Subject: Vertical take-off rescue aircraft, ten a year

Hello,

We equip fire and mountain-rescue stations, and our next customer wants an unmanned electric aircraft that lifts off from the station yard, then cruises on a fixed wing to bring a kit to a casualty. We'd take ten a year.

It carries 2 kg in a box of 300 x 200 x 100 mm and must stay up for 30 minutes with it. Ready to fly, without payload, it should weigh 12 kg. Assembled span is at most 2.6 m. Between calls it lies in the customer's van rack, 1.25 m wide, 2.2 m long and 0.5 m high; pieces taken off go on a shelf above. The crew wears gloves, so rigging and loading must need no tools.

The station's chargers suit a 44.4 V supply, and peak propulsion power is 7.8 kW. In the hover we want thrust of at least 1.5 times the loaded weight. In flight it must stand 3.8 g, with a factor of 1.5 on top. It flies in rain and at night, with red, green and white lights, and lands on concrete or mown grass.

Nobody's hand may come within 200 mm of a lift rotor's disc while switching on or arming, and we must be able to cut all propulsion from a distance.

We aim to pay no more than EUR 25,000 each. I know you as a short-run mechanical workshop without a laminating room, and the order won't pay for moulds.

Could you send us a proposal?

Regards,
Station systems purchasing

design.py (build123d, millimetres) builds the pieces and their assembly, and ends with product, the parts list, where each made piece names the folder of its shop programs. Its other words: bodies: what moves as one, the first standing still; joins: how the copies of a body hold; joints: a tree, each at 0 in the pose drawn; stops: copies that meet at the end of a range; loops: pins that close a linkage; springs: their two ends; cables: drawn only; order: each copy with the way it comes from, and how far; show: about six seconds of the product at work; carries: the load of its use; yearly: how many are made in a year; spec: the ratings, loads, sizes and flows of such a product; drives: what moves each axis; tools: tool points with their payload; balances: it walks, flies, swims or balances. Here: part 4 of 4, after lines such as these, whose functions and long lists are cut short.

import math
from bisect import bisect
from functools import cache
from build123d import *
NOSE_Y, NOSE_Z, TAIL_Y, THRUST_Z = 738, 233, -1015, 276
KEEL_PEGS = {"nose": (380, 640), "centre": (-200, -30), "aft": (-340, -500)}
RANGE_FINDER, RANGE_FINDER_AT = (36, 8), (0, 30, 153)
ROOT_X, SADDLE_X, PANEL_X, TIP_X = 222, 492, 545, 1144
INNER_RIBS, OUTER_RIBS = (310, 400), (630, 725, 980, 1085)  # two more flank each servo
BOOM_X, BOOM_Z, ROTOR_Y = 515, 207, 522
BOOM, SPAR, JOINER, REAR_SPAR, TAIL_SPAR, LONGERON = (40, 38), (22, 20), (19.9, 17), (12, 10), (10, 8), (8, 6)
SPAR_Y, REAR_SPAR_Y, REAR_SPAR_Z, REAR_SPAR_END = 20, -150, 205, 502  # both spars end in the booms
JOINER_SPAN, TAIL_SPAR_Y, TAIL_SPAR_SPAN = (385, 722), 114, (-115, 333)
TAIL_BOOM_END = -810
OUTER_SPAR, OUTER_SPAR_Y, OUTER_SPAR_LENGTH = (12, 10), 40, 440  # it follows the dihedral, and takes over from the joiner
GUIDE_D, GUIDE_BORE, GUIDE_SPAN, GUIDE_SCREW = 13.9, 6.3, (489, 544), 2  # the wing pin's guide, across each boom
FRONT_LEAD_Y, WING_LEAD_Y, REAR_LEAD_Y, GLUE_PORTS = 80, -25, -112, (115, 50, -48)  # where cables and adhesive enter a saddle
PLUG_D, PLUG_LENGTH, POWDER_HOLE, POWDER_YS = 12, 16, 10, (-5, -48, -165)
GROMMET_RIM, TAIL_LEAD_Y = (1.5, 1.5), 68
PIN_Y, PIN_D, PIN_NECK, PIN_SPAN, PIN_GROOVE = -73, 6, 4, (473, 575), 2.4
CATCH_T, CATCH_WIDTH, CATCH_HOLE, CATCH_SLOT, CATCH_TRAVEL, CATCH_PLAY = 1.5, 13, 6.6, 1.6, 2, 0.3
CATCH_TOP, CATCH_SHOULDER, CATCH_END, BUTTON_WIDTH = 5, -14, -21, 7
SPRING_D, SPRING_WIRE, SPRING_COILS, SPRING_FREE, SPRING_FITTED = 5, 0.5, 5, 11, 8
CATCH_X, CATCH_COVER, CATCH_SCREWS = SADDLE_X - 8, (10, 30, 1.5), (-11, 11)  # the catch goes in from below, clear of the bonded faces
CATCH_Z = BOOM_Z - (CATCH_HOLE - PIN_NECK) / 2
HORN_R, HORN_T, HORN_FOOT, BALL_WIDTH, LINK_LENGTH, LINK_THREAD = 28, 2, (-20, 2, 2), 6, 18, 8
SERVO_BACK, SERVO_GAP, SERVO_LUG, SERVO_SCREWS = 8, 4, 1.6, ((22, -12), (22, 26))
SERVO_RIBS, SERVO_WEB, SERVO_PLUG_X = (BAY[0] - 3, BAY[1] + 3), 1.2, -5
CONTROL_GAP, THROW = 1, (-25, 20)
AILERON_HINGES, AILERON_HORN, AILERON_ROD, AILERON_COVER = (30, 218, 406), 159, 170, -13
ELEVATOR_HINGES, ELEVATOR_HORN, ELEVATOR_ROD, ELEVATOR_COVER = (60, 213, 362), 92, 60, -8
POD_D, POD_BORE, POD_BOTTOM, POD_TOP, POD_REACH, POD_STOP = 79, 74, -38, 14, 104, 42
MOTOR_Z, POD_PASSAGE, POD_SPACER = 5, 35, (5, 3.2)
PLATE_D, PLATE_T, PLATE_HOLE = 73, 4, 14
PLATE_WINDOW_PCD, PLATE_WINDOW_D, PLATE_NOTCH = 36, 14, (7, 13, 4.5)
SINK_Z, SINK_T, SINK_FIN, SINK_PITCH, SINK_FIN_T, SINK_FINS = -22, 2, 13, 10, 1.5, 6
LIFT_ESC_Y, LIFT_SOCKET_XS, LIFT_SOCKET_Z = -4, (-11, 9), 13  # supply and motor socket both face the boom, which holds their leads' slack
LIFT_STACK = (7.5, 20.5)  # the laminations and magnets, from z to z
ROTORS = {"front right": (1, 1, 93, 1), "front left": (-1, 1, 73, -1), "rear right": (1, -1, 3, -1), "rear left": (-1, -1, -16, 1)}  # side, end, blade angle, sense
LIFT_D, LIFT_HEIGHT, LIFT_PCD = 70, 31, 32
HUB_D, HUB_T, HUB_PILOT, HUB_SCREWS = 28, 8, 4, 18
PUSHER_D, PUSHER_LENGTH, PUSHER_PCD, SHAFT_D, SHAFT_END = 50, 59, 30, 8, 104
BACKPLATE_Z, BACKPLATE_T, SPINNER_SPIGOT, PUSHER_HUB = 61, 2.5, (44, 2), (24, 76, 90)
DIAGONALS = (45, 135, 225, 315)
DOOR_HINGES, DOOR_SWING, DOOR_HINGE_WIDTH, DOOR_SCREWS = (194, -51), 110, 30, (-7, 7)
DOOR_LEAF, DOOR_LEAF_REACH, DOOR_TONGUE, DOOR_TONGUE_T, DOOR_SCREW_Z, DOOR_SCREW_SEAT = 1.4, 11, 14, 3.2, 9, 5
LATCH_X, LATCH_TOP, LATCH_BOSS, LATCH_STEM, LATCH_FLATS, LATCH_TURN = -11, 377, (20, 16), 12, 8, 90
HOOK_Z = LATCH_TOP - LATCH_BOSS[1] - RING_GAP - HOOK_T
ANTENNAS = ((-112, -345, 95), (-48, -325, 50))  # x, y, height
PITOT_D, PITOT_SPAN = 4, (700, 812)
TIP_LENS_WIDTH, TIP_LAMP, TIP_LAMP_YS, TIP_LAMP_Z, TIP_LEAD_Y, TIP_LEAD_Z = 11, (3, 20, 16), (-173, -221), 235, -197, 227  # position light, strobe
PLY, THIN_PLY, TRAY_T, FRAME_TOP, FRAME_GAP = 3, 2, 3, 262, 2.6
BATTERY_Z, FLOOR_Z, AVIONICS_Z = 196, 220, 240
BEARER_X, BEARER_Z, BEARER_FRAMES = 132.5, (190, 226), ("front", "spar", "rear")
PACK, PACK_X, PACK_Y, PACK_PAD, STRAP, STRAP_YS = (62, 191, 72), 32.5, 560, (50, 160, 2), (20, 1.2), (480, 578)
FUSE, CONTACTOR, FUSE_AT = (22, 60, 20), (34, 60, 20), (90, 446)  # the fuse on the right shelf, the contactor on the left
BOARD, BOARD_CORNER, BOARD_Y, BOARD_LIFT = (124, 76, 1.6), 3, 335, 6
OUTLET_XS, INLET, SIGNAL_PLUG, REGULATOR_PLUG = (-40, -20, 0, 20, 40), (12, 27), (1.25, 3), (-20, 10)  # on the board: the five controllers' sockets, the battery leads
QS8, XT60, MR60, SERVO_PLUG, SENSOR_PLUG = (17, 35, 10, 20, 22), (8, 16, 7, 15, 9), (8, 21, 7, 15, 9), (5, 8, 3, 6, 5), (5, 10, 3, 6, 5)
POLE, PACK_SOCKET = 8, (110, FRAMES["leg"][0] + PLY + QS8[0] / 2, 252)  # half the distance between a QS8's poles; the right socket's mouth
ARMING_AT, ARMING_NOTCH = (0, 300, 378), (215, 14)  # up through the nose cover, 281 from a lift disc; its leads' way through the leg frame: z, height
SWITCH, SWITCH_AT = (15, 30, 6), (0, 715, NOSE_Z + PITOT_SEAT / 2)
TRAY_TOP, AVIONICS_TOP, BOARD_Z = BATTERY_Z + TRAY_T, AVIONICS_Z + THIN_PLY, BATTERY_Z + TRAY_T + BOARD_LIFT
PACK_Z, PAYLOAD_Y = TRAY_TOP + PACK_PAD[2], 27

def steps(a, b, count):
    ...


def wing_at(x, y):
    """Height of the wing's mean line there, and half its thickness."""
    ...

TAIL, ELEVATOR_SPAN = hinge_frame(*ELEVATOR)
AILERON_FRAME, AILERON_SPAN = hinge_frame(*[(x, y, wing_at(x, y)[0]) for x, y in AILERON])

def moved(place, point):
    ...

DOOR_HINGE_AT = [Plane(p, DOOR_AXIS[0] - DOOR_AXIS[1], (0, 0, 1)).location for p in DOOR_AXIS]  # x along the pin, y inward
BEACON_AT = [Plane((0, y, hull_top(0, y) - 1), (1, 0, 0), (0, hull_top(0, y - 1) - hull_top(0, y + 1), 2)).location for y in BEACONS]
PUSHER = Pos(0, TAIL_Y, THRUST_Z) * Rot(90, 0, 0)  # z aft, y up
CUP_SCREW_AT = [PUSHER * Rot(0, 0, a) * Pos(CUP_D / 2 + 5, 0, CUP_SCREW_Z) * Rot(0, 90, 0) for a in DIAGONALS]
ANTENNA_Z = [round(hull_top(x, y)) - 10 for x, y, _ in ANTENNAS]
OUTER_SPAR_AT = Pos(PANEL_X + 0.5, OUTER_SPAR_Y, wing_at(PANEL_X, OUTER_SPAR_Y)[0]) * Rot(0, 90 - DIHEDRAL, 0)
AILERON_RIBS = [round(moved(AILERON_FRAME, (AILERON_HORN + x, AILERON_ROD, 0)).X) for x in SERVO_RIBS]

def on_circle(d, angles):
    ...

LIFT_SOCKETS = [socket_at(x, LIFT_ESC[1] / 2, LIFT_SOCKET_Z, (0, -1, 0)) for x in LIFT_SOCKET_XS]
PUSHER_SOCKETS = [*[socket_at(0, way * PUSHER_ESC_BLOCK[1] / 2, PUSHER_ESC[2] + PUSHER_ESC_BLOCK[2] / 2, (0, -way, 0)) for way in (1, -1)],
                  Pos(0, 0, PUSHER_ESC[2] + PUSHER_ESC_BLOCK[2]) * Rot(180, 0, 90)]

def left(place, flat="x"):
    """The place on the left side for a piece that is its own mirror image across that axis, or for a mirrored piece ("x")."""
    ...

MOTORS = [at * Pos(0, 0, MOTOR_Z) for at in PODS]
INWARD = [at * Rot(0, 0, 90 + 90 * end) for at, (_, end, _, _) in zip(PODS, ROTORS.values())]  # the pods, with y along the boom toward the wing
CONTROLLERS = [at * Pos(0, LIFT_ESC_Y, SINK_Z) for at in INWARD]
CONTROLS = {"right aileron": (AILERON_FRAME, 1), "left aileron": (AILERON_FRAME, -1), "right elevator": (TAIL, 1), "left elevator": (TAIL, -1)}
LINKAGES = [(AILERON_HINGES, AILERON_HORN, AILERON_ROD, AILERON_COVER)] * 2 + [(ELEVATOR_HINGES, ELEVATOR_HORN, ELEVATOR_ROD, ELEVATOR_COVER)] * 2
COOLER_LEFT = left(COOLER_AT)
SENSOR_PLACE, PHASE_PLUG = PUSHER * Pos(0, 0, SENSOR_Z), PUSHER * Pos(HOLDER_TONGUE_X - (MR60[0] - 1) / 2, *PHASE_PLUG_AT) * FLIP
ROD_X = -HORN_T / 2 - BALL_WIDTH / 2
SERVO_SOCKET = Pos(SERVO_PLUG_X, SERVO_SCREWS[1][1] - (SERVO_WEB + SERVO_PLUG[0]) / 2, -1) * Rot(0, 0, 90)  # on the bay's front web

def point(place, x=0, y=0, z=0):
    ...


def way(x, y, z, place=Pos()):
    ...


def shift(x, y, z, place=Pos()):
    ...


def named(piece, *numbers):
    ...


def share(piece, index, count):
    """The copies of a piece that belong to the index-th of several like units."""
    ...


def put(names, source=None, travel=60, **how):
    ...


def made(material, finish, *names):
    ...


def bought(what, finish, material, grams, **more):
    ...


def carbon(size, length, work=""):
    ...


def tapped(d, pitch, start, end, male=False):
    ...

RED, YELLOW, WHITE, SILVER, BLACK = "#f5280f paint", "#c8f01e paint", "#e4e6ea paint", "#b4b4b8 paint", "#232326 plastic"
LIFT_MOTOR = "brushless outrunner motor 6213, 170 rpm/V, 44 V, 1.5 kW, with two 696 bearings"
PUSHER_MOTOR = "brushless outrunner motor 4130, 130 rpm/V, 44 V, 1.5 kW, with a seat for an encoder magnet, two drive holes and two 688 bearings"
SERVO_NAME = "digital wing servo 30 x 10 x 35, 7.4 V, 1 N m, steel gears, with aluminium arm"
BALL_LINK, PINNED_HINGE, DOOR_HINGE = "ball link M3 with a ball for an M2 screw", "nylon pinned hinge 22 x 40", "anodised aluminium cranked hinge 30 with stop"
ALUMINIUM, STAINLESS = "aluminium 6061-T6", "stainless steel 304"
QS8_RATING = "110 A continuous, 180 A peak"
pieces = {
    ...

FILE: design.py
    **made("foam", "black foam", "Nose seal", "Door seal", "Door front seal", "Door rear seal", "Spine seal", "Hatch side seal", "Hatch rear seal", "Cooler seal"),
    **made("ABS", "white plastic", "Servo cover"),
    **made("rubber EPDM", "black rubber", "Nose shoe", "Tail shoe"),
    **made(STAINLESS, "stainless steel", "Catch plate", "Catch cover", "Catch spring"),
    **made("stainless steel 303", "stainless steel", "Wing pin"),
    **made(ALUMINIUM, "aluminium", "Grip plate", "Latch hook", "Horn", "Motor plate", "Propeller clamp", "Pusher cup"),
    **made(ALUMINIUM, "red anodised aluminium", "Heat sink"),
    **made(ALUMINIUM, "black anodised aluminium", "Backplate"),
    **made("FR4", "green plastic", "Distribution board"),
    "Pin guide": {"folder": "pin_guide", "material": ALUMINIUM, "finish": "black anodised aluminium", "threads": [tapped(GUIDE_SCREW, 0.4, (GUIDE_D / 2, 0, 0), (GUIDE_BORE / 2, 0, 0))]},
    "Main spar": carbon(SPAR, 2 * PANEL_X - 1), "Rear spar": carbon(REAR_SPAR, 2 * REAR_SPAR_END), "Longeron": carbon(LONGERON, 600),
    "Wing joiner": carbon(JOINER, JOINER_SPAN[1] - JOINER_SPAN[0]), "Tail spar": carbon(TAIL_SPAR, TAIL_SPAR_SPAN[1] - TAIL_SPAR_SPAN[0]),
    "Outer spar": carbon(OUTER_SPAR, OUTER_SPAR_LENGTH),
    "Boom": carbon(BOOM, 2 * (ROTOR_Y - POD_STOP), ", cross-drilled"), "Tail boom": carbon(BOOM, -TAIL_BOOM_END - ROTOR_Y - POD_STOP, ", cross-drilled"),
    "Lift motor base": bought(LIFT_MOTOR, "black anodised aluminium", "aluminium", 30, threads=[tapped(3, 0.5, (x, y, 0), (x, y, 5)) for x, y in on_circle(LIFT_PCD, DIAGONALS)]),
    "Lift motor stator": bought(LIFT_MOTOR, "copper", "copper", 140),
    "Lift motor bearing": bought(LIFT_MOTOR, "steel", "steel", 4),
    "Lift motor bell": bought(LIFT_MOTOR, "#2c2c30 paint", "aluminium", 82, threads=[tapped(3, 0.5, (x, y, LIFT_HEIGHT), (x, y, LIFT_HEIGHT - 7)) for x, y in on_circle(HUB_SCREWS, (0, 180))]),
    "Pusher motor base": bought(PUSHER_MOTOR, "#55555a paint", "aluminium", 42, threads=[tapped(4, 0.7, (x, y, 0), (x, y, 8)) for x, y in on_circle(PUSHER_PCD, DIAGONALS)]),
    "Pusher motor stator": bought(PUSHER_MOTOR, "copper", "copper", 190),
    "Pusher motor bearing": bought(PUSHER_MOTOR, "steel", "steel", 4),
    "Pusher motor bell": bought(PUSHER_MOTOR, "#232326 paint", "steel", 160,
                                threads=[tapped(SHAFT_D, 1.25, (0, 0, SHAFT_END), (0, 0, PUSHER_HUB[2] - 2), True), tapped(3, 0.5, (0, 0, SHAFT_END), (0, 0, SHAFT_END - 10))]),
    "Anticlockwise propeller": bought("carbon propeller 22 x 6.6, anticlockwise", "#3a3a3e plastic", "carbon fibre", 56),
    "Clockwise propeller": bought("carbon propeller 22 x 6.6, clockwise", "#3a3a3e plastic", "carbon fibre", 56),
    "Pusher propeller": bought("carbon pusher propeller 21 x 13, with two drive holes", BLACK, "carbon fibre", 85),
    "Lift controller": bought("potted brushless speed controller 12S 50 A, limited to 35 A, with sealed XT60 and MR60 sockets", BLACK, "aluminium", 36),
    "Pusher controller": bought("potted sensored brushless speed controller 12S 60 A, limited to 35 A, with propeller parking, XT60, MR60 and encoder sockets", BLACK, "aluminium", 46),
    "Angle sensor": bought("absolute magnetic angle encoder 12 bit, 5 V, 12 across, with 6-pole socket", BLACK, "plastic", 1.5),
    "Sensor plug": bought("keyed 6-pole plug, 1 A", "white plastic", "PA6", 0.4), "Index magnet": {"bought": "MAGNET 6x5"},  # magnetised across its diameter
    "Supply plug": bought("sealed XT60 plug with signal contacts, 60 A", "#e0c020 plastic", "PA6", 4), "Motor plug": bought("sealed MR60 three-pole plug, 60 A", "#e0c020 plastic", "PA6", 4),
    "Motor socket": bought("sealed MR60 three-pole cable socket, 60 A", "#e0c020 plastic", "PA6", 4),
    "Servo socket": bought("keyed 3-pole socket, 3 A", "white plastic", "PA6", 0.5), "Servo plug": bought("keyed 3-pole plug, 3 A", "white plastic", "PA6", 0.4),
    "Servo case": bought(SERVO_NAME, "black anodised aluminium", "aluminium", 26),
    "Servo arm": bought(SERVO_NAME, "black anodised aluminium", "aluminium", 3, threads=[tapped(2, 0.4, (-HORN_T / 2, 0, -HORN_R), (HORN_T / 2, 0, -HORN_R))]),
    "Link ball": bought(BALL_LINK, "brass", "brass", 0.6),
    "Link socket": bought(BALL_LINK, BLACK, "PA6", 0.4, threads=[tapped(3, 0.5, (LINK_LENGTH, 0, 0), (LINK_LENGTH - LINK_THREAD - 2, 0, 0))]),
    "Aileron rod": {"bought": f"ROD M3x{AILERON_ROD - 2 * (LINK_LENGTH - LINK_THREAD)}"}, "Elevator rod": {"bought": f"ROD M3x{ELEVATOR_ROD - 2 * (LINK_LENGTH - LINK_THREAD)}"},
    "Hinge base": bought(PINNED_HINGE, "#d8d8dc plastic", "PA6", 1.4), "Hinge leaf": bought(PINNED_HINGE, "#d8d8dc plastic", "PA6", 1),
    "Door hinge base": bought(DOOR_HINGE, "aluminium", "aluminium", 5.5),
    "Door hinge leaf": bought(DOOR_HINGE, "aluminium", "aluminium", 4.5,
                              threads=[tapped(2, 0.4, (x, DOOR_LEAF_REACH - DOOR_TONGUE_T, DOOR_SCREW_Z), (x, DOOR_LEAF_REACH, DOOR_SCREW_Z)) for x in DOOR_SCREWS]),
    "Flight battery": bought("lithium polymer battery pack 6S 22.2 V 12 Ah 15C, with protection board, thermistor and leads", "#2850a0 plastic", "plastic", 1670),
    "Battery spacer": bought("self-adhesive foam pad 160 x 60 x 3", "grey foam", "foam", 2),
    "Battery socket": bought(f"QS8 panel socket, {QS8_RATING}", BLACK, "PA6", 20), "Battery plug": bought(f"QS8 plug, {QS8_RATING}", BLACK, "PA6", 20),
    "Battery pad": bought("self-adhesive hook-and-loop pad 160 x 50, both halves", "black fabric", "fabric", 6),
    "Main fuse": bought("MIDI fuse 200 A 58 V in a covered holder", BLACK, "PA6", 35),
    "Contactor": bought("solid-state main switch 60 V 200 A, with pre-charge, covered terminals, an isolated 7.4 V radio-control input and a second input that only opens it", BLACK, "aluminium", 60),
    "Avionics battery": bought("lithium-ion battery pack 2S 7.4 V 5 Ah, two 26650 cells, with protection board, thermistor and XT30 plug", "#2850a0 plastic", "plastic", 200),
    "Battery strap": bought("hook-and-loop strap 20 wide", "black fabric", "fabric", 8, flexible=True),
    "Autopilot": bought("autopilot with inertial sensors, barometer and servo rail, 7.4 V 3 W", "#404048 plastic", "plastic", 45),
    "Damping pad": bought("self-adhesive damping foam pad 70 x 40 x 4", "grey foam", "foam", 2),
    "Satellite receiver": bought("satellite receiver with compass and buzzer, 5 V 1 W", BLACK, "plastic", 32),
    "Telemetry radio": bought("telemetry radio 868 MHz, 5 V 1 W", BLACK, "plastic", 20),
    "Control receiver": bought("control receiver 2.4 GHz, 5 V 0.5 W", BLACK, "plastic", 8),
    "Regulator": bought("step-down regulator 60 V to 7.4 V 10 A, with change-over to a 2S back-up input", "aluminium", "aluminium", 38),
    "Avionics switch": bought("magnetic solid-state switch 7.4 V 10 A, worked through the skin", BLACK, "plastic", 6),
    "Range finder": bought("sealed laser range finder, 5 V 0.5 W", BLACK, "plastic", 10),
    "Airspeed sensor": bought("differential pressure sensor 5 V", "green plastic", "plastic", 5),
    "Pitot tube": bought("pitot-static tube 4 x 112", "aluminium", "aluminium", 3),
    "Telemetry antenna": bought("whip antenna 868 MHz", "#d8200c plastic", "plastic", 4), "Control antenna": bought("whip antenna 2.4 GHz", "#d8200c plastic", "plastic", 2),
    "Green lamp": bought("green LED position light 7.4 V 1 W", "#30c060 plastic", "plastic", 2), "Red lamp": bought("red LED position light 7.4 V 1 W", "#ff3010 plastic", "plastic", 2),
    "Tip strobe": bought("white LED wing-tip strobe 7.4 V 0.5 W", "white plastic", "plastic", 2),
    "Beacon lamp": bought("white LED strobe 7.4 V 0.5 W", "white plastic", "plastic", 2),
    "Wing socket": bought("round 6-pole keyed socket, 12 across, 5 A", BLACK, "plastic", 3), "Wing plug": bought("round 6-pole keyed plug, 12 across, 5 A", BLACK, "plastic", 3),
    "Arming socket": bought(f"QS8 panel socket, {QS8_RATING}", BLACK, "PA6", 20), "Arming plug": bought(f"QS8-S anti-spark loop plug, {QS8_RATING}", "#d8200c plastic", "PA6", 24),
    "Arming cap": bought("soft rubber cap for a 40 x 20 section, 27 deep", "black rubber", "rubber EPDM", 8),
    "Cable bush": bought("split nylon cable bush 12 x 9 x 7", BLACK, "PA6", 0.4), "Power bush": bought("split nylon cable bush 18 x 12 x 7", BLACK, "PA6", 1),
    "Power grommet": bought("split cable grommet for an 18 hole, bore 8.5", "black rubber", "rubber EPDM", 1.4),
    "Signal grommet": bought("split cable grommet for a 12 hole, bore 4.5", "black rubber", "rubber EPDM", 0.7),
    "Pod spacer": bought(f"aluminium spacer 5 x 3.2 x {MOTOR_Z - PLATE_T - SINK_Z}", "aluminium", "aluminium", 0.7),
    "Screw retainer": bought("nylon retaining washer for a captive M3 screw", "white plastic", "PA6", 0.1),
    "Board spacer": bought("nylon spacer 6 x 3.2 x 6", "white plastic", "PA6", 0.2),
    "Latch washer": bought("penny washer 3.2 x 15 x 1, stainless", "stainless steel", "stainless steel", 1.3),
    **{name: {"bought": size, "finish": "stainless steel"} for name, size in {
        "Cover screw": "ISO4762 M3x10", "Hatch screw": "ISO7380 M3x25", "Door screw": "ISO4762 M2x6", "Latch screw": "TAPPING 2.9x9.5",
        "Board screw": "ISO7380 M3x16", "Board nut": "ISO10511 M3", "Guide screw": "ISO4762 M2x16", "Catch screw": "TAPPING 2.2x6.5", "Fin dowel": "ISO2338 4x20", "Servo screw": "TAPPING 2.2x6.5",
        "Servo cover screw": "TAPPING 2.2x6.5", "Link screw": "ISO4762 M2x8", "Pod bolt": "ISO4762 M3x45", "Motor screw": "ISO7380 M3x8", "Pod screw": "ISO4762 M3x30",
        "Propeller screw": "ISO7380 M3x16", "Cup screw": "ISO7380 M3x8", "Pusher screw": "ISO7380 M4x10", "Pusher washer": "ISO7089 M8", "Pusher nut": "ISO7040 M8",
        "Spinner screw": "ISO4762 M3x20", "Cooler screw": "ISO7380 M3x8", "Holder screw": "ISO4762 M2x5", "Drive pin": "ISO2338 3x24"}.items()},
    "Sealing washer": {"bought": "NYLON M3"}, "Insert": {"bought": "INSERT M3x4"}, "Hatch magnet": {"bought": "MAGNET 6x3"}, "Latch ring": {"bought": "ORING 12x3", "material": "rubber EPDM"},
}

UP, DOWN, AHEAD, BEHIND, RIGHTWARD, LEFTWARD = way(0, 0, 1), way(0, 0, -1), way(0, 1, 0), way(0, -1, 0), way(1, 0, 0), way(-1, 0, 0)
bodies = {"airframe": ["Right centre shell-1"]}
joints, stops, loops, springs, drives, joins = [], [], [], [], [], []


def joined(how, host, *names):
    joins.extend([name, host, how] for name in names)


def hinge(name, on, at, axis, **more):
    joints.append({"name": name, "type": "hinge", "on": on, "moves": name, "at": at, "axis": axis, **more})


def group(name, *steps_):
    return {"group": name, "steps": [step for part in steps_ for step in (part if isinstance(part, list) else [part])]}


def plug_in(k, controller, sockets):
    """A lift controller is plugged while it hangs below its pod, on the slack that both leads draw from the boom."""
    return [put(f"{plug} plug-{k}", way(0, 0, -1, controller * at), 15) for plug, at in zip(("Supply", "Motor"), sockets)]


# Fuselage
for hand in ("Right", "Left"):
    joined("glue", f"{hand} centre shell-1", f"{hand} nose shell-1", f"{hand} aft shell-1", f"{hand} inner wing-1", "Main spar-1", "Rear spar-1", "Front frame-1", "Spar frame-1", "Rear frame-1", "Range finder-1")
    joined("glue", f"{hand} nose shell-1", "Nose frame-1", "Leg frame-1", "Pitot tube-1", "Nose seal-1", "Nose shoe-1")
    joined("glue", f"{hand} aft shell-1", "Tail cone-1", f"{hand} inner wing-1", "Avionics frame-1", "Tail frame-1")
joins += [[f"Left {name} shell-1", f"Right {name} shell-1", "glue"] for name in KEEL_PEGS]
for name in ("Leg", "Front", "Spar", "Rear"):
    joined("glue", f"{name} frame-1", *named("Longeron", 1, 2))
for bearer in named("Spar bearer", 1, 2):
    joined("glue", bearer, "Main spar-1", "Rear spar-1", *[f"{name.capitalize()} frame-1" for name in BEARER_FRAMES])
joined("glue", "Right nose shell-1", "Avionics switch-1")
joined("glue", "Front frame-1", "Deck-1")
IN_NOSE = ["Regulator-1", "Airspeed sensor-1", "Main fuse-1", "Contactor-1", *named("Battery pad", 1, 2)]
joined("glue", "Battery tray-1", "Nose frame-1", "Leg frame-1", "Avionics battery-1", *IN_NOSE)
joined("glue", "Battery tray-1", *named("Board nut", 1, 2, 3, 4))  # captive, so that the board is changed from above
joined("glue", "Payload floor-1", "Front frame-1", "Spar frame-1", "Rear frame-1")
TAPED = ["Damping pad-1", "Satellite receiver-1", "Telemetry radio-1", "Control receiver-1"]
joined("glue", "Avionics tray-1", "Avionics frame-1", "Tail frame-1", *TAPED)
joined("glue", "Damping pad-1", "Autopilot-1")
joined("glue", "Flight battery-1", "Battery spacer-1")
joined("glue", "Tail cone-1", "Tail cap-1", *named("Beacon lens", 1, 2), *named("Beacon lamp", 1, 2))
joined("press", "Arming socket-1", "Arming plug-1")  # the plugs hold by their sprung contacts and pull out by hand
COOLER_INSERTS, HATCH_SEALS = named("Insert", 11, 12, 13, 14), [*named("Hatch side seal", 1, 2), "Hatch rear seal-1"]
joined("press", "Left centre shell-1", *COOLER_INSERTS)  # all inserts are knurled and melted in
joined("glue", "Heat sink-5", "Pusher controller-1", "Cooler seal-1")
joined("press", "Pusher controller-1", "Supply plug-5", "Motor plug-5", "Sensor plug-1")
joins += [[f"Cooler screw-{k}", insert, "glue"] for k, insert in enumerate(COOLER_INSERTS, 1)]  # thread locker
joined("glue", "Nose cover-1", "Grip plate-1", "Arming socket-1", *named("Screw retainer", 1, 2))
joined("press", "Nose cover-1", "Arming cap-1")
joins += [[f"Cover screw-{k}", f"Cover knob-{k}", "glue"] for k in (1, 2)]
joined("glue", "Rear hatch-1", "Control antenna-1", *named("Hatch magnet", 3, 4), *HATCH_SEALS)
joined("glue", "Left aft shell-1", "Telemetry antenna-1")
for k in (1, 2):
    joined("tie", f"Battery strap-{k}", "Battery tray-1", *named("Flight battery", 1, 2))  # wrapped and closed by its hooks and loops
    joined("glue", "Leg frame-1", f"Battery socket-{k}")
    joined("press", f"Battery socket-{k}", f"Battery plug-{k}")  # sprung contacts
    joined("magnet", f"Hatch magnet-{k}", f"Hatch magnet-{k + 2}")

# With leads and payload it weighs 16.6 kg: in a hover a front rotor gives 43 N at 1.15 N m. At the limit of 35 A each gives 73 N at 1.95 N m, together 1.8 times the weight
# Each motor goes into its pod from above, its plug first, with the phases in the plate's notch
lift_steps, propeller_steps = [], []
for i, (name, (_, end, _, sense)) in enumerate(ROTORS.items()):
    k, rotor = i + 1, f"{name} rotor"
    propeller = ("Anticlockwise" if sense > 0 else "Clockwise") + f" propeller-{1 if end > 0 else 2}"
    bodies[rotor] = [f"Lift motor bell-{k}", propeller, f"Propeller clamp-{k}", *share("Propeller screw", i, 2)]
    hinge(rotor, "airframe", point(MOTORS[i], z=LIFT_HEIGHT / 2), way(0, 0, sense))
    drives.append({"joint": rotor, "by": [f"Lift motor stator-{k}", f"Lift motor bell-{k}"], "rated": 1.3, "peak": 1.95, "speed": 39600, "brake": False})
    joined("glue", f"Heat sink-{k}", f"Lift controller-{k}")
    joined("press", f"Lift controller-{k}", f"Supply plug-{k}", f"Motor plug-{k}")
    joined("glue", f"{name.split()[0].capitalize()} pod-{i % 2 + 1}", *share("Pod spacer", i, 4))
    for host, screw, count in (("Lift motor base", "Motor screw", 4), ("Motor plate", "Pod screw", 4), ("Lift motor bell", "Propeller screw", 2)):
        joined("glue", f"{host}-{k}", *share(screw, i, count))
    motor = [f"Lift motor base-{k}", f"Lift motor stator-{k}", *share("Lift motor bearing", i, 2), f"Lift motor bell-{k}"]
    lift_steps += [put(share("Pod spacer", i, 4), UP, 45), group(f"{name} motor", put(f"Motor plate-{k}"), put(motor, UP), put(share("Motor screw", i, 4), DOWN, 15)), put(f"@{name} motor", UP),
                   group(f"{name} controller", put(f"Heat sink-{k}"), put(f"Lift controller-{k}", UP, 20), *plug_in(k, CONTROLLERS[i], LIFT_SOCKETS)),
                   put(f"@{name} controller", DOWN, 45), put(share("Pod screw", i, 4), DOWN, 55)]
    propeller_steps += [put(propeller, UP, 20), put(f"Propeller clamp-{k}", UP, 15), put(share("Propeller screw", i, 2), UP, 25)]
ON_SHAFT = [f"{name}-1" for name in ("Pusher propeller", "Pusher washer", "Pusher nut", "Spinner", "Spinner screw")]
bodies["pusher"] = ["Pusher motor bell-1", "Index magnet-1", "Backplate-1", *named("Drive pin", 1, 2), *ON_SHAFT]
hinge("pusher", "airframe", point(PUSHER, z=PUSHER_LENGTH / 2), AHEAD)  # clockwise from behind: its nut is a lock nut, and the blades key the spinner
for host, screw, count in (("Pusher cup", "Cup screw", 4), ("Pusher motor base", "Pusher screw", 4), ("Pusher motor bell", "Spinner screw", 1), ("Pusher cup", "Holder screw", 2)):
    joined("glue", f"{host}-1", *share(screw, 0, count))
joined("glue", "Pusher motor bell-1", "Index magnet-1")
joined("glue", "Backplate-1", *named("Drive pin", 1, 2))
joined("glue", "Sensor holder-1", "Angle sensor-1", "Motor plug-6")  # the plug is taped
joins += [["Sensor plug-2", "Angle sensor-1", "press"], ["Motor socket-1", "Motor plug-6", "press"]]  # sprung contacts
# At its controller's limit of 35 A the pusher gives 2.5 N m: 4,700 rpm and 1.25 kW at rest, 5,000 rpm in flight. Cruise takes about 4,300 rpm and 1.2 N m.
# From the end of wing-borne flight until the next, as long as the contactor is closed, the controller holds the blades level, clear of the ground: it reads the shaft's angle, one value a turn, and the pins fix the blades to it
drives.append({"joint": "pusher", "by": ["Pusher motor stator-1", "Pusher motor bell-1"], "rated": 1.2, "peak": 2.5, "speed": 30000, "brake": False})

# Booms, wing catches and outer wings
side_steps, wing_steps = [], []
for i, (hand, side) in enumerate((("Right", 1), ("Left", -1))):
    k, wing, catch, outward = i + 1, f"{hand.lower()} wing", f"{hand.lower()} catch", way(side, 0, 0)
    front, rear, inner, outer = f"Front pod-{k}", f"Rear pod-{k}", f"{hand} inner wing-1", f"{hand} outer wing-1"
    lamp, dowels, inserts = "Green lamp-1" if side > 0 else "Red lamp-1", share("Fin dowel", i, 2), named("Insert", *range(5 + 3 * i, 8 + 3 * i))
    joined("press", f"{hand} nose shell-1", f"Insert-{k}")
    joined("press", f"{hand} aft shell-1", f"Insert-{k + 2}")
    joined("glue", f"{hand} aft shell-1", f"Hatch magnet-{k}")
    grommets = [*share("Power grommet", i, 2), *share("Signal grommet", i, 2)]
    joined("glue", f"{hand} centre shell-1", *grommets[:3])
    joined("glue", "Tail cone-1", grommets[3])
    joined("glue", inner, "Main spar-1", "Rear spar-1", f"{hand} saddle-1")
    joined("glue", f"Boom-{k}", f"{hand} saddle-1", "Main spar-1", "Rear spar-1", front, rear)
    bushes = [f"Cable bush-{k}", *share("Power bush", i, 2)]
    joined("glue", f"{hand} saddle-1", "Main spar-1", "Rear spar-1", f"Wing socket-{k}", f"Pin guide-{k}", *bushes)
    joined("glue", f"Tail boom-{k}", rear, f"{hand} fin-1")
    joined("glue", f"{hand} tailplane-1", "Tail cone-1", f"Tail spar-{k}", f"{hand} fin-1", *dowels)
    joined("glue", f"{hand} fin-1", f"Tail shoe-{k}", *dowels)
    joined("glue", "Tail cone-1", f"Tail spar-{k}")
    joined("press", front, inserts[0])
    joined("press", rear, *inserts[1:])
    joins += [[bolt, insert, "glue"] for bolt, insert in zip(share("Pod bolt", i, 3), inserts)]  # thread locker
    # Pin and plug are bonded with the wing home and caught, which takes up the printer's scatter
    joined("glue", outer, f"Wing joiner-{k}", f"Outer spar-{k}", f"Wing pin-{k}", f"Wing plug-{k}", f"{hand} tip lens-1")
    joined("glue", f"{hand} tip lens-1", lamp, f"Tip strobe-{k}")
    bodies[wing] = [outer, f"Wing joiner-{k}", f"Wing pin-{k}", f"Wing plug-{k}", f"{hand} tip lens-1", lamp, f"Outer spar-{k}", f"Tip strobe-{k}"]
    bodies[catch] = [f"Catch plate-{k}"]
    seat = Pos(side * CATCH_X, PIN_Y, CATCH_Z + CATCH_TOP)
    joints += [{"name": catch, "type": "slide", "on": "airframe", "moves": catch, "at": point(seat), "axis": UP, "range": [0, CATCH_TRAVEL]},
               {"name": wing, "type": "slide", "on": "airframe", "moves": wing, "at": point(Pos(side * PANEL_X, SPAR_Y, BOOM_Z)), "axis": outward,
                "range": [0, PANEL_X - JOINER_SPAN[0] + 10], "comes_out": True, "after": {catch: CATCH_TRAVEL}, "holds_by": [f"Catch plate-{k}", f"Wing pin-{k}"]}]
    stops += [{"joint": catch, "at": CATCH_TRAVEL, "between": [f"Catch plate-{k}", inner]}, {"joint": wing, "at": 0, "between": [outer, f"{hand} saddle-1"]}]
    springs.append({"copy": f"Catch spring-{k}", "from": ["airframe", point(seat, z=SPRING_FITTED)], "to": [catch, point(seat)]})
    along_tail = way(side, 0, 0, TAIL if side > 0 else left(TAIL))
    side_steps += [put(grommets[:3], outward, 10), put(grommets[3], along_tail, 10), put(f"Tail spar-{k}", along_tail, 130), put(f"{hand} tailplane-1", along_tail, 350), put(inner, outward, 340),
                   group(f"{hand.lower()} front pod", put(front), put(inserts[0], DOWN, 20)), group(f"{hand.lower()} rear pod", put(rear), put(inserts[1:], DOWN, 20)),
                   group(f"{hand.lower()} boom", put(f"Boom-{k}"), put(f"{hand} saddle-1", AHEAD, 740), put(f"Pin guide-{k}", outward, 60), put(f"Guide screw-{k}", UP, 25),
                         put(f"Wing socket-{k}", outward, 25), put(bushes, way(-side, 0, 0), 15),
                         put(f"@{hand.lower()} front pod", AHEAD, 70), put(f"@{hand.lower()} rear pod", BEHIND, 70), put(f"Tail boom-{k}", BEHIND, 70),
                         put(share("Pod bolt", i, 3), UP, 55), put(f"{hand} fin-1", BEHIND, 240), put(dowels, way(-side, 0, 0), 25)),
                   put(f"@{hand.lower()} boom", outward, 70), put(f"Tail shoe-{k}", [0, 0, -1], 15),
                   group(catch, put(f"Catch plate-{k}"), put(f"Catch spring-{k}", UP, 10)), put(f"@{catch}", DOWN, 40), put(f"Catch cover-{k}", DOWN, 15), put(share("Catch screw", i, 2), DOWN, 15)]

control_steps = []
for i, ((name, (at, side)), (hinges, horn, length, _)) in enumerate(zip(CONTROLS.items(), LINKAGES)):
    k, at, hand = i + 1, at if side > 0 else left(at), name.split()[0]
    surface, servo, link = f"{name.capitalize()}-1", f"{name} servo", f"{name} rod"
    carrier, host = (f"{hand} wing", f"{hand.capitalize()} outer wing-1") if i < 2 else ("airframe", f"{hand.capitalize()} tailplane-1")
    threaded_rod = f"{'Aileron' if i < 2 else 'Elevator'} rod-{i % 2 + 1}"
    bases, leaves, balls, screws, sockets = (share(piece, i, count) for piece, count in (("Hinge base", 3), ("Hinge leaf", 3), ("Link ball", 2), ("Link screw", 2), ("Link socket", 2)))
    bodies[carrier] += [*bases, f"Servo socket-{k}", f"Servo plug-{k}", f"Servo case-{k}", *share("Servo screw", i, 2), f"Servo cover-{k}", *share("Servo cover screw", i, 4)]
    bodies[name], bodies[servo], bodies[link] = [surface, *leaves, f"Horn-{k}", balls[0], screws[0]], [f"Servo arm-{k}", balls[1], screws[1]], [threaded_rod, *sockets]
    axis, below, ahead, behind, inboard = way(1, 0, 0, at), way(0, 0, -1, at), way(0, 1, 0, at), way(0, -1, 0, at), way(-side, 0, 0, at)
    hinge(servo, carrier, point(at, side * (horn + SERVO_GAP), length), axis, range=list(THROW))
    hinge(link, servo, point(at, side * (horn + ROD_X), length, -HORN_R), axis)
    hinge(name, carrier, point(at, side * hinges[1]), axis)
    loops.append({"between": [link, name], "at": point(at, side * (horn + ROD_X), 0, -HORN_R), "axis": axis})
    drives.append({"joint": servo, "by": [f"Servo case-{k}", f"Servo arm-{k}"], "rated": 0.5, "peak": 1.0, "speed": 400, "brake": False})
    joined("glue", host, *bases, f"Servo socket-{k}")
    joined("press", f"Servo socket-{k}", f"Servo plug-{k}")
    joined("glue", surface, *leaves, f"Horn-{k}")
    joined("glue", threaded_rod, *sockets)  # thread locker, here and on the two screws
    joins += [[screws[0], f"Horn-{k}", "glue"], [screws[1], f"Servo arm-{k}", "glue"]]
    control_steps.append([
        group(name, put(surface), put(f"Horn-{k}", below, 20), *[put([base, leaf], ahead, 35) for base, leaf in zip(bases, leaves)]), put(f"@{name}", behind, 90),
        put(f"Servo socket-{k}", below, 30), put([f"Servo case-{k}", f"Servo arm-{k}"], below, 35), put(share("Servo screw", i, 2), below, 30), put(f"Servo plug-{k}", below, 25),
        put(f"Servo cover-{k}", below, 30), put(share("Servo cover screw", i, 4), below, 15),
        group(link, put(threaded_rod), put([sockets[0], balls[0]], behind, 15), put([sockets[1], balls[1]], ahead, 15)), put(f"@{link}", inboard, 12), put(screws, inboard, 12)])

for i, (hand, side) in enumerate((("Right", 1), ("Left", -1))):
    wing, outward, inward = f"{hand.lower()} wing", way(side, 0, 0), way(-side, 0, 0)
    outer, joiner, pin, plug, lens, lamp, spar, strobe = bodies[wing][:8]
    along_spar = way(0, 0, -1, OUTER_SPAR_AT if side > 0 else left(OUTER_SPAR_AT))
    wing_steps += [group(f"{hand.lower()} tip", put(lens), put([lamp, strobe], inward, 10)),
                   group(wing, put(outer), put(spar, along_spar, OUTER_SPAR_LENGTH + 10), put(joiner, inward, 190), put(pin, inward, 40), put(plug, inward, 25), put(f"@{hand.lower()} tip", outward, 15), control_steps[i]),
                   put(f"@{wing}", outward, 175, aside={f"Catch plate-{i + 1}": [v * CATCH_TRAVEL for v in UP]})]

# Payload doors and their latch
bodies["latch"] = [f"Latch {name}-1" for name in ("handle", "ring", "hook", "washer", "screw")]
door_steps = []
for i, (hand, side) in enumerate((("Right", 1), ("Left", -1))):
    name, at = f"{hand.lower()} door", DOOR_HINGE_AT[0] if side > 0 else left(DOOR_HINGE_AT[0])
    bases, leaves = share("Door hinge base", i, 2), share("Door hinge leaf", i, 2)
    seals = {f"Door front seal-{i + 1}": AHEAD, f"Door rear seal-{i + 1}": BEHIND, **({"Spine seal-1": LEFTWARD} if side > 0 else {})}
    bodies[name] = [f"{hand} door-1", *leaves, *share("Door screw", i, 4), *seals]
    joined("glue", f"{hand} door-1", *seals)
    for j, leaf in enumerate(leaves):
        joined("glue", leaf, *share("Door screw", 2 * i + j, 2))
    hinge(name, "airframe", point(at), way(1, 0, 0, at), range=[0, DOOR_SWING], holds_by="hand", after={"latch": LATCH_TURN, **({"left door": DOOR_SWING} if side > 0 else {})})
    stops += [{"joint": name, "at": 0, "between": [f"{hand} door-1", f"{hand} aft shell-1"]}, {"joint": name, "at": DOOR_SWING, "between": [leaves[0], bases[0]]}]
    joined("glue", f"{hand} centre shell-1", *bases, f"Door seal-{i + 1}")
    door_steps.append(group(name, put(f"{hand} door-1"), *[put([base, leaf], DOWN, 30) for base, leaf in zip(bases, leaves)], put(share("Door screw", i, 4), way(0, -1, 0, at), 15),
                            *[put(seal, source, 10) for seal, source in seals.items()]))
door_steps += [group("doors", put("@right door"), put("@left door", LEFTWARD, 20), put("Latch ring-1", DOWN, 20),
                     put("Latch hook-1", DOWN, 20, turn={"at": point(Pos(LATCH_X, 0, HOOK_Z)), "axis": UP, "angle": LATCH_TURN / 2}),
                     put("Latch handle-1", UP, 25), put("Latch washer-1", DOWN, 15), put("Latch screw-1", DOWN, 15)),
               put(named("Door seal", 1, 2), UP, 20), put("@doors", UP, 130)]
hinge("latch", "left door", point(Pos(LATCH_X, 0, LATCH_TOP - 5)), UP, range=[0, LATCH_TURN], holds_by=["Latch ring-1", "Left door-1"])
stops += [{"joint": "latch", "at": 0, "between": ["Latch hook-1", "Right door-1"]}, {"joint": "latch", "at": LATCH_TURN, "between": ["Latch hook-1", "Left door-1"]}]

FROM_BELLY, TO_COOLER = way(0, 0, -1, COOLER_LEFT), way(0, 0, 1, COOLER_LEFT)
order = [
    group("skeleton", put("Spar frame-1"), put(named("Longeron", 1, 2) + named("Spar bearer", 1, 2), AHEAD, 270), put("Rear frame-1", BEHIND, 20), put("Payload floor-1", UP),
          put("Front frame-1", AHEAD, 130), put("Leg frame-1", AHEAD, 20), put("Deck-1", UP, 20)),
    group("avionics tray", put("Avionics tray-1"), put(["Avionics frame-1", "Tail frame-1"], DOWN, 40), put(TAPED, UP, 25), put("Autopilot-1", UP, 25)),
    group("battery tray", put("Battery tray-1"), put(named("Board spacer", 1, 2, 3, 4), UP, 15), put("Distribution board-1", UP, 20), put(named("Board screw", 1, 2, 3, 4), UP, 25),
          put(named("Board nut", 1, 2, 3, 4), DOWN, 15), put(IN_NOSE, UP, 20)),
    group("left half", put("Left centre shell-1"), put("Left nose shell-1", AHEAD, 20), put("Left aft shell-1", BEHIND, 20), put(["Insert-2", "Insert-4", "Hatch magnet-2"], UP, 190),
          put(COOLER_INSERTS, FROM_BELLY, 30)),
    put("Right centre shell-1"), put("Right nose shell-1", AHEAD, 20), put("Right aft shell-1", BEHIND, 20), put(["Insert-1", "Insert-3", "Hatch magnet-1"], UP, 190),
    put("@skeleton", LEFTWARD, 200), put("Nose frame-1", LEFTWARD, 130), put("@avionics tray", LEFTWARD, 190), put(["Pitot tube-1", "Avionics switch-1"], LEFTWARD, 20), put("@left half", LEFTWARD, 200),
    put("Tail cone-1", BEHIND, 20), put("Tail cap-1", BEHIND, 20), *[put(f"Beacon {name}-{k + 1}", way(0, 0, 1, at), 15) for k, at in enumerate(BEACON_AT) for name in ("lamp", "lens")],
    put("Telemetry antenna-1", UP, 25), put("Range finder-1", DOWN, 15), put("Nose shoe-1", [0, 0, -1], 15),
    put("@battery tray", path=[shift(0, -21.5, 0), shift(0, 0, 120)]), put("Avionics battery-1", path=[shift(0, -30, 0), shift(0, 0, 120)]), put("Main spar-1", RIGHTWARD, 780), put("Rear spar-1", RIGHTWARD, 730),
    *side_steps, *control_steps[2], *control_steps[3], *lift_steps,
    group("pusher controller", put("Heat sink-5"), put(["Pusher controller-1", "Cooler seal-1"], TO_COOLER, 30)), put("@pusher controller", FROM_BELLY, 50),
    put(named("Cooler screw", 1, 2, 3, 4), FROM_BELLY, 25),
    *[put(plug, path=[shift(0, 0, -10, COOLER_LEFT * at), shift(8, y, 6), shift(0, 0, 180)])  # from above, through the payload floor's windows
      for plug, at, y in zip(("Supply plug-5", "Motor plug-5", "Sensor plug-1"), PUSHER_SOCKETS, (15, -25, 35))],
    # The motor's plug goes through the cup's slot. Behind the tail, both leads are plugged on the slack that they draw from the cone
    group("pusher motor", put("Pusher cup-1"), put(["Pusher motor base-1", "Pusher motor stator-1", *named("Pusher motor bearing", 1, 2), "Pusher motor bell-1"], BEHIND, 20),
          put(named("Pusher screw", 1, 2, 3, 4), AHEAD, 50), put("Index magnet-1", AHEAD, 40), group("sensor", put("Sensor holder-1"), put("Angle sensor-1", BEHIND, 15)), put("@sensor", AHEAD, 40),
          put(named("Holder screw", 1, 2), AHEAD, 40), put("Sensor plug-2", AHEAD, 40), put("Motor plug-6", AHEAD, 20), put("Motor socket-1", AHEAD, 15)),
    put("@pusher motor", BEHIND, 55), *[put(f"Cup screw-{k + 1}", way(0, 0, 1, at), 20) for k, at in enumerate(CUP_SCREW_AT)],
    group("backplate", put("Backplate-1"), put(named("Drive pin", 1, 2), BEHIND, 25)), *[put(name, BEHIND, 75) for name in ("@backplate", *ON_SHAFT)], *propeller_steps,
    put(named("Battery socket", 1, 2), UP, 50), put("Flight battery-1", UP, 100), put("Battery spacer-1", LEFTWARD, 10), put("Flight battery-2", UP, 100),
    put("Battery strap-1", in_place="wound"), put("Battery strap-2", in_place="wound"),
    put(named("Battery plug", 1, 2), UP, 15), put("Nose seal-1", UP, 20),
    group("nose cover", put("Nose cover-1"), put("Grip plate-1", UP, 10), put("Arming socket-1", UP, 30), put(named("Screw retainer", 1, 2), DOWN, 20)), put("@nose cover", path=[shift(0, 8, 0), shift(0, 0, 40)]),
    put(named("Sealing washer", 1, 2), UP, 40), put(named("Cover screw", 1, 2), UP, 40), put(named("Cover knob", 1, 2), UP, 40),
    group("rear hatch", put("Rear hatch-1"), put(named("Hatch magnet", 3, 4), DOWN, 30), put("Control antenna-1", UP, 25),
          *[put(seal, source, 10) for seal, source in zip(HATCH_SEALS, (RIGHTWARD, LEFTWARD, BEHIND))]), put("@rear hatch", UP),
    put(named("Sealing washer", 3, 4), UP, 40), put(named("Hatch screw", 1, 2), UP, 40),
    put("Arming plug-1", UP, 40), put("Arming cap-1", UP, 40), *door_steps, *wing_steps]


def cable(d, *points, body="airframe", side=1, finish="black rubber"):
    """A lead through those points of the right side, or of the left."""
    spots = [Vector(side * p.X, p.Y, p.Z) for p in map(Vector, points)]
    near = [(spots[max(k - 1, 0)], p, spots[min(k + 1, len(spots) - 1)]) for k, p in enumerate(spots)]
    heading = lambda a, p, b: sum(((v - u).normalized() for u, v in ((a, p), (p, b)) if u != v), Vector())
    return {"d": d, "finish": finish, "through": [[body, point(Pos(p)), way(*heading(a, p, b))] for a, p, b in near]}


def from_plug(x, y, ahead):
    """Up out of a plug on the distribution board, and forward or aft."""
    return (x, BOARD_Y + y, BOARD_Z + BOARD[2] + 7), (x, BOARD_Y + y + 12 * ahead, BOARD_Z + 23)


def pack_lead(dx):
    """From the right pack's rear face into its plug, in a bow that lets the pack move aft."""
    (x, y, z), rear = PACK_SOCKET, PACK_Y - PACK[1] / 2
    return (PACK_X + dx, rear, 260), (PACK_X + dx + 4, rear - 28, 270), (x + dx - 44, y + 52, 304), (x + dx - 14, y + 16, 310), (x + dx, y, z + QS8[4])


def from_socket(dx):
    """Down out of the right pack's socket, and forward."""
    x, y, z = PACK_SOCKET
    return (x + dx, y, z - QS8[3]), (x + dx - 1, y + 7, z - QS8[3] - 16), (x + dx - 5, y + 24, z - QS8[3] - 21)


def from_socket_plug(place, plug, *lengths):
    """Straight out of the plug in that socket."""
    return [moved(place, (0, 0, -plug[4] - length)) for length in (0, *lengths)]


def coiled(k, side):
    """A supply lead's slack, wound loosely along the boom from its outboard wall, and its way past the pod bolt into the plug. As if on the right, for that side's pod."""
    r, pitch, near = SLACK_COIL
    plug = moved(Pos(0, LIFT_ESC_Y, SINK_Z) * LIFT_SOCKETS[0], (0, 0, -XT60[4]))
    turns = 3 if moved(INWARD[k], (side * plug.X, 0, 0)).X > BOOM_X else 2.5
    coil = [(-r * math.cos(2 * math.pi * t), near + pitch * t, r * math.sin(2 * math.pi * t)) for t in steps(turns, 0, round(8 * turns))]
    lead_in = (0.8 * coil[0][0], coil[0][1] + 20, -0.6 * coil[1][2])
    return [moved(INWARD[k], (side * x, y, z)) for x, y, z in (lead_in, *coil, (-11, near - 18, -7), (-9.5, POD_STOP, plug.Z), plug)]


def in_wing(x, y):
    return x, y, wing_at(x, y)[0]


def servo_leads(place, horn, length, lead_y):
    """In a servo's bay: the end of the airframe's lead, and the servo's own."""
    at = place * Pos(horn, length, 0)
    socket = moved(SERVO_SOCKET, (0, 0, 0))
    return ([moved(at, p) for p in ((SERVO_RIBS[0] - 14, lead_y, 0), (SERVO_RIBS[0], lead_y + 2, 0), (socket.X, socket.Y - SERVO_PLUG[0] / 2, 2))],
            [moved(at, p) for p in ((socket.X, socket.Y - SERVO_PLUG[0] / 2 + 0.5, -4), (socket.X + 4, 14, -3), (SERVO_FACE, 12, -2))])


BOARD_REAR, OUTLET_Z, INLET_AT = BOARD_Y - BOARD[1] / 2, BOARD_Z + BOARD[2] + 4, (INLET[0], BOARD_Y + INLET[1], BOARD_Z + BOARD[2])
IN_BOOM, FUSE_TOP, ARMING_FOOT = BOOM_X + 8, TRAY_TOP + FUSE[2], ARMING_AT[2] - QS8[3]
SLACK_COIL, PHASE_LOOP = (13.5, 84, 90), (66, -1, 10)  # radius, pitch, distance from the motor: 85 or more to draw; y, z, radius
SERVO_FACE = HORN_T / 2 + SERVO_GAP
LAMP_X, LAMP_EDGES = TIP_X + 1 + TIP_LAMP[0] / 2, (TIP_LAMP_YS[0] - TIP_LAMP[1] / 2, TIP_LAMP_YS[1] + TIP_LAMP[1] / 2)
MAIN_LEAD, DRIVE_LEAD, PHASE_LEAD = 6.5, 8, 3  # across
AILERON_LEADS, ELEVATOR_LEADS = servo_leads(AILERON_FRAME, AILERON_HORN, AILERON_ROD, 8), servo_leads(TAIL, ELEVATOR_HORN, ELEVATOR_ROD, 8)
PUSHER_PHASES = [(-70, 70, 181), (-50, 58, 174), (-24, 46, 174), (-6, 28, 176), (0, 5, 180), (0, -150, 183), (0, -250, 192), (0, -355, 203), (0, -545, 220),
                 (22, -585, 222), (56, -622, 226), (0, -675, 228), (-52, -728, 242), (-18, -772, 246), (0, -830, 254), (0, -910, 264)]  # the bight in the tail cone is 80 of slack
SWITCH_MIDDLE, BESIDE_PACK = SWITCH_AT[2] + SWITCH[2] / 2, [(-32, 698, 243), (-55, 677, 243), (-69, 655, 241), (-70, 560, 234)]
TO_AUTOPILOT = [(232, 203), (60, 200), (20, 188), (3, 203), (-100, 213), (-150, 215), (-248, 203)]  # y, z: under the payload floor, by the frames' side slots

# Rails and leads
#   44.4 V, 60 A in a loaded hover, 90 A in transition, 176 A with every drive at its limit: two like 6S packs (180 A) in series through QS8 plugs (110 A, 180 A peak), 8 AWG.
#     On both sockets the keyed pole is plus: the right one's goes to the main fuse and BATTERY+, the left one's plain pole to the contactor and BATTERY-.
#     The arming plug, through the nose cover, joins the right pack's minus to the left pack's plus. Its socket's leads have slack, so that the cover turns back over the doors. It is put in and pulled with the contactor open, so no rotor can turn.
#     The contactor is the stop and cuts all five drives. It closes only on the control receiver's own channel, from afar, and holds if the link is lost;
#     that channel opens it, and so do the avionics switch in the nose, which feeds its control side, and the autopilot, on a telemetry command or by itself after landing.
#     Once open, it closes only when the channel is switched off and on again. The drives then still wait to be armed by the autopilot.
#     The 200 A main fuse opens only on a short of the bus. On the distribution board each controller has a 50 A fuse of its own, which opens first.
#     Five controllers (35 A limit): 14 AWG pair and a signal pair in one sleeve, XT60 at both ends.
#     Each feeds its motor through an MR60 plug, 16 AWG in the pods and 14 AWG to the pusher, and brakes electrically. The pusher's phases part again at the motor.
#     The pusher's controller feeds and reads the angle sensor (5 V), on a lead with a plug at each end.
#   7.4 V, 10 A: the regulator, fed from the board through 3 A, supplies the autopilot and its servo rail: four servos (1.5 A peak each), tip lights and beacons, 20 AWG.
#   7.4 V, 10 A: the avionics battery, through the avionics switch, is the regulator's back-up input and the autopilot's second supply, so that it still steers with the main bus dead.
#     The autopilot's 5 V feeds the satellite receiver, both radios, the airspeed sensor and the range finder.
#   Signals: five throttle outputs and the shunt's and divider's readings run between autopilot and board; one six-pole plug a wing carries aileron and lights.
#   The airframe's leads are laid in with their plugs on, each as its wing, tailplane or boom goes on, and stay there. Controllers, motors and servos unplug from them.
cables = [
    *[cable(MAIN_LEAD, *pack_lead(dx), side=side, finish="red rubber" if side * dx > 0 else "black rubber") for side in (1, -1) for dx in (-POLE, POLE)],
    *[cable(MAIN_LEAD, *points, side=side, finish=finish) for side, finish in ((1, "red rubber"), (-1, "black rubber")) for points in (
        (*from_socket(POLE), (116, 400, 214), (114, 424, 227), (105, 445, 235), (95, 460, 230), (FUSE_AT[0], FUSE_AT[1] + 22, FUSE_TOP)),
        ((FUSE_AT[0], FUSE_AT[1] - 22, FUSE_TOP), (84, 410, 238), (62, 386, 238), (30, 370, 238), (14, 363, 224), INLET_AT))],
    *[cable(MAIN_LEAD, from_socket(-POLE)[0], (PACK_SOCKET[0] - POLE, 347, 220), (101, 334, 213), (90, 310, 215), (62, 284, 220), (48, 290, 240), (44, 318, 262), (42, 352, 276),
            (36, 366, 298), (26, 350, 318), (14, 320, 322), (POLE, ARMING_AT[1], ARMING_FOOT - 18), (POLE, ARMING_AT[1], ARMING_FOOT),
            side=side, finish=finish) for side, finish in ((1, "black rubber"), (-1, "red rubber"))],
    cable(DRIVE_LEAD, (0, BOARD_REAR, OUTLET_Z), (0, 272, 206), (0, 232, 186), (-8, 208, 174), (-30, 194, 171), (-55, 186, 173), (-76, 172, 182),
          *from_socket_plug(COOLER_LEFT * PUSHER_SOCKETS[0], XT60, 8)[::-1]),
    cable(DRIVE_LEAD, *from_socket_plug(COOLER_LEFT * PUSHER_SOCKETS[1], MR60, 8), *PUSHER_PHASES, *[moved(PHASE_PLUG, (0, 0, MR60[3] + length)) for length in (15, 0)]),
    *[cable(PHASE_LEAD, moved(PHASE_PLUG, (0, 6 * k, -MR60[4])), moved(PUSHER, (k - 0.5, -13 - 3 * k, -12)), moved(PUSHER, (0, -15 - PHASE_LEAD * k, 0))) for k in (-1, 0, 1)],
    cable(2.4, *from_socket_plug(COOLER_LEFT * PUSHER_SOCKETS[2], SENSOR_PLUG, 1), (-81, 115, 204), (-83, 102, 203), (-81, 80, 194), (-73, 60, 182), (-54, 48, 174), (-30, 37, 174),
          *[(x - 6, y, z + 4) for x, y, z in PUSHER_PHASES[3:]], moved(PUSHER, (-7, 7, -45)), moved(PUSHER, (-4, 4, -26)), *from_socket_plug(SENSOR_PLACE, SENSOR_PLUG, 3)[::-1]),
    cable(4, *from_plug(*REGULATOR_PLUG, 1), (0, 364, 230), (20, 384, 222), (50, 395, 211), (70, 410, 206), (73, 440, 206), (73, 466, 208), (80, 483, 206)),
    cable(4, (105, 492, 206), (112, 474, 205), (108, 430, 204), (100, 400, 203), (76, 372, 205), (76, 340, 208), *[(88, y, z) for y, z in TO_AUTOPILOT],
          (60, -272, 228), (24, -286, 252), (14, -304, 255), (12, -318, 254)),
    # From the avionics battery to the switch, and on to regulator, autopilot and contactor; from the receiver to the contactor, with a third core that goes on to the autopilot in the receiver's lead; the airspeed sensor's lead
    cable(4, (24, 684.5, 244), (14, 691, 243), (5, SWITCH_AT[1] - SWITCH[1] / 2, SWITCH_MIDDLE)),
    cable(4, (SWITCH[0] / 2, 708, SWITCH_MIDDLE), (32, 697, 241), (55, 677, 240), (69, 655, 238), (71, 600, 232), (71, 560, 226), (79, 534, 222), (90, 520, 213)),
    cable(3, (-SWITCH[0] / 2, 712, SWITCH_MIDDLE), *BESIDE_PACK, (-69, 500, 222), (-69, 460, 211), (-69, 410, 210), (-78, 370, 208), (-80, 340, 206), *[(-102, y, z) for y, z in TO_AUTOPILOT],
          (-66, -274, 230), (-30, -286, 252), (-20, -304, 255), (-18, -318, 254)),
    cable(2.4, (-SWITCH[0] / 2, 706, SWITCH_MIDDLE), *[(x, y - 1, z + 4) for x, y, z in BESIDE_PACK], (-76, 515, 230), (-82, 492, 214), (-84, FUSE_AT[1] + CONTACTOR[1] / 2, 209)),
    cable(2.4, (-84, FUSE_AT[1] - CONTACTOR[1] / 2, 205), (-84, 390, 203), (-85, 340, 202), *[(-92, y, z) for y, z in TO_AUTOPILOT], (-84, -272, 226), (-80, -300, 248), (-80, -385, 247), (-72, -408, 247),
          (-65, -419, 247)),
    cable(3, (-88, 504, 205), (-82, 492, 204), (-70, 480, 203), (-68.5, 440, 203), (-69, 400, 204), (-70, 340, 208), *[(-76, y, z + 3) for y, z in TO_AUTOPILOT],
          (-56, -270, 228), (-24, -286, 252), (-14, -304, 255), (-12, -318, 254)),
    cable(4, *from_plug(*SIGNAL_PLUG, -1), (10, BOARD_REAR, 222), (10, 270, 210), (10, 232, 200), (10, 20, 186), (10, -150, 188), (8, -246, 203), (4, -266, 222), (2, -282, 248), (0, -300, 254), (0, -318, 254)),
    cable(3, (9, *RANGE_FINDER_AT[1:]), (10, 28, 164), (12, 4, 176), (14, -150, 181), (14, -248, 194), (-2, -268, 216), (-5, -282, 248), (-6, -300, 254), (-6, -318, 254)),
    cable(4, (0, PITOT_SPAN[0], NOSE_Z), (11, 692, 232), (34, 689, 229), (55, 674, 224), (69, 652, 218), (72, 590, 213), (73, 556, 212), (84, 532, 206), side=-1, finish="clear silicone"),
    cable(4, (0, PITOT_SPAN[0] + 2, NOSE_Z - 2), (10, 695, 224), (33, 689, 221), (53, 673, 217), (68, 651, 212), (71, 590, 206), (72, 562, 205), (80, 532, 204), side=-1, finish="clear silicone"),
    cable(3, (0, -445, 250), (0, -424, 252), (0, -402, 254)), cable(3, (-46, -362, 249), (-34, -362, 252), (-22, -362, 254)), cable(3, (-56, -421, 248), (-44, -400, 251), (-22, -392, 254)),
    cable(1.8, (-60, -335.5, 249), (-64, -328, 251), (-78, -326, 260), (-104, -338, 290), (*ANTENNAS[0][:2], ANTENNA_Z[0] - 10), (*ANTENNAS[0][:2], ANTENNA_Z[0])),
    # The control antenna's lead is 450 long and screws onto its receiver: the hatch is laid aside on it
    cable(1.8, (-66, -461, 248), (-66, -490, 256), (-30, -515, 280), (30, -500, 290), (58, -430, 292), (40, -360, 296), (-10, -332, 304), (-42, -326, 318),
          (*ANTENNAS[1][:2], ANTENNA_Z[1] - 12), (*ANTENNAS[1][:2], ANTENNA_Z[1])),
    cable(2.4, (4, -402, 256), (4, -430, 272), (2, -540, 295), moved(BEACON_AT[0], (0, 0, -20)), moved(BEACON_AT[0], (0, 0, 0))),
    cable(2.4, (-4, -402, 256), (-4, -430, 270), (-2, -560, 285), (0, -800, 299), (0, -905, 280), moved(BEACON_AT[1], (0, 0, -18)), moved(BEACON_AT[1], (0, 0, 0)))]
PHASES_OUT = moved(Pos(0, LIFT_ESC_Y, SINK_Z) * LIFT_SOCKETS[1], (0, 0, -MR60[4]))
for at in INWARD:  # three phases, 120 long: a drip loop in the boom's mouth, and back over the motor plate
    for k in (-1, 0, 1):
        x, (y, z, r) = PLATE_NOTCH[0] + k * PHASE_LEAD, PHASE_LOOP
        loop = [(x, y + r * math.sin(a), z - r * math.cos(a)) for a in steps(0, math.pi, 4)]
        way_back = [(x, POD_STOP, MOTOR_Z + 2.5), (x, 33, MOTOR_Z + 3), (x, 27.5, MOTOR_Z + LIFT_STACK[0] - 2)]
        cables.append(cable(PHASE_LEAD, *[moved(at, p) for p in ((PHASES_OUT.X + 6 * k, PHASES_OUT.Y, PHASES_OUT.Z), (x, 31, z - r + 0.5), (x, y - 8, z - r), *loop, (x, y - 8, z + r), *way_back)]))
for side, wing in ((1, "right wing"), (-1, "left wing")):
    through_wing = lambda y: [(BEARER_X, y, BOOM_Z - 2), *[(x, y, wing_at(ROOT_X, y)[0] + 1) for x in (ROOT_X - 20, ROOT_X, ROOT_X + 20)], *[in_wing(x, y) for x in INNER_RIBS],
                              (SADDLE_X - 20, y, BOOM_Z), (SADDLE_X + 3, y, BOOM_Z)]
    cables += [
        cable(DRIVE_LEAD, (OUTLET_XS[4], BOARD_REAR, OUTLET_Z), (38, 270, 208), (34, 232, 200), (40, 170, 204), (62, 110, 210), (96, 84, 210), *through_wing(FRONT_LEAD_Y),
              (BOOM_X - 1, FRONT_LEAD_Y + 7, BOOM_Z), (IN_BOOM, FRONT_LEAD_Y + 32, BOOM_Z), *coiled(0, side), side=side),
        cable(DRIVE_LEAD, (OUTLET_XS[3], BOARD_REAR, OUTLET_Z), (20, 270, 206), (22, 232, 190), (24, 60, 185), (26, 0, 185), (32, -60, 190), (56, -100, 198), (90, REAR_LEAD_Y, 201),
              *through_wing(REAR_LEAD_Y), (BOOM_X - 1, REAR_LEAD_Y - 7, BOOM_Z), (IN_BOOM, REAR_LEAD_Y - 26, BOOM_Z), *coiled(2, side), side=side),
        cable(4, (18, -318, 254), (20, -298, 254), (24, -280, 247), (28, -264, 218), (32, -246, 201), (36, -150, 190), (38, -110, 206), (56, -50, 210), (100, WING_LEAD_Y, 203), *through_wing(WING_LEAD_Y),
              (PANEL_X - PLUG_LENGTH, WING_LEAD_Y, BOOM_Z), side=side),
        cable(3, (PANEL_X + PLUG_LENGTH, WING_LEAD_Y, BOOM_Z), (PANEL_X + 35, WING_LEAD_Y, BOOM_Z + 1), *[in_wing(x, -20) for x in OUTER_RIBS[:2]], *AILERON_LEADS[0], body=wing, side=side),
        cable(2.4, (PANEL_X + PLUG_LENGTH, WING_LEAD_Y - 2, BOOM_Z), (PANEL_X + 32, WING_LEAD_Y - 8, BOOM_Z), in_wing(OUTER_RIBS[0], -70),
              *[in_wing(x, -135) for x in (OUTER_RIBS[1], *AILERON_RIBS, OUTER_RIBS[2])], in_wing(OUTER_RIBS[3], -155),
              *[(x, TIP_LEAD_Y, TIP_LEAD_Z) for x in (TIP_X - 14, TIP_X)], (LAMP_X, TIP_LEAD_Y + 4, TIP_LEAD_Z + 2), (LAMP_X, LAMP_EDGES[0], TIP_LAMP_Z - 3), body=wing, side=side),
        cable(2.4, *[(LAMP_X, y, TIP_LAMP_Z + 3) for y in LAMP_EDGES], body=wing, side=side),
        cable(4, (14, -402, 254), (22, -425, 258), (32, -470, 262), (28, -560, 262), (24, -770, 260), (40, -826, 266),
              *[moved(TAIL, (x, TAIL_LEAD_Y, 0)) for x in (-40, -15, 0)], *ELEVATOR_LEADS[0], side=side),
        cable(2.4, *AILERON_LEADS[1], body=wing, side=side), cable(2.4, *ELEVATOR_LEADS[1], side=side)]

spin = lambda turns: {f"{name} rotor": 360 * turns for name in ROTORS}
surfaces = lambda roll, pitch: {f"{name} servo": angle for name, angle in zip(CONTROLS, (roll, -roll, pitch, pitch))}

product = {
    "name": "VTOL emergency aircraft",
    "yearly": 10,
    "pieces": pieces, "bodies": bodies, "joins": joins, "joints": joints, "stops": stops, "loops": loops, "springs": springs, "drives": drives, "cables": cables, "order": order,
    "balances": True,
    "tools": [{"on": "Payload floor-1", "at": point(Pos(0, PAYLOAD_Y, FLOOR_Z + TRAY_T)), "payload_kg": 2}],
    "carries": [{"on": ["Payload floor-1"], "newtons": 20}],
    "show": [{"move": {"latch": LATCH_TURN}, "seconds": 0.3}, {"move": {"left door": DOOR_SWING}, "seconds": 0.5}, {"move": {"right door": DOOR_SWING}, "seconds": 0.5},
             {"move": {"right door": 0}, "seconds": 0.4}, {"move": {"left door": 0}, "seconds": 0.4}, {"move": {"latch": 0}, "seconds": 0.3}, {"light": True, "seconds": 0.2},
             {"move": spin(3), "seconds": 1.4, "steady": True}, {"move": {**spin(5), "pusher": 720, **surfaces(0, -25)}, "seconds": 1, "steady": True},
             {"move": {"pusher": 1440, **surfaces(20, 20)}, "seconds": 0.8, "steady": True}, {"move": {"pusher": 2160, **surfaces(-20, 0)}, "seconds": 0.8, "steady": True},
             {"move": {"pusher": 2520, **surfaces(0, 0)}, "seconds": 0.4, "steady": True}],
    "spec": {"grams": 12000, "volts": 44.4, "watts": 7800,
             "loads": [*[{"on": f"Motor plate-{k}", "newtons": 73, "way": UP} for k in (1, 2, 3, 4)], {"on": "Pusher cup-1", "newtons": 60, "way": AHEAD}]},
}
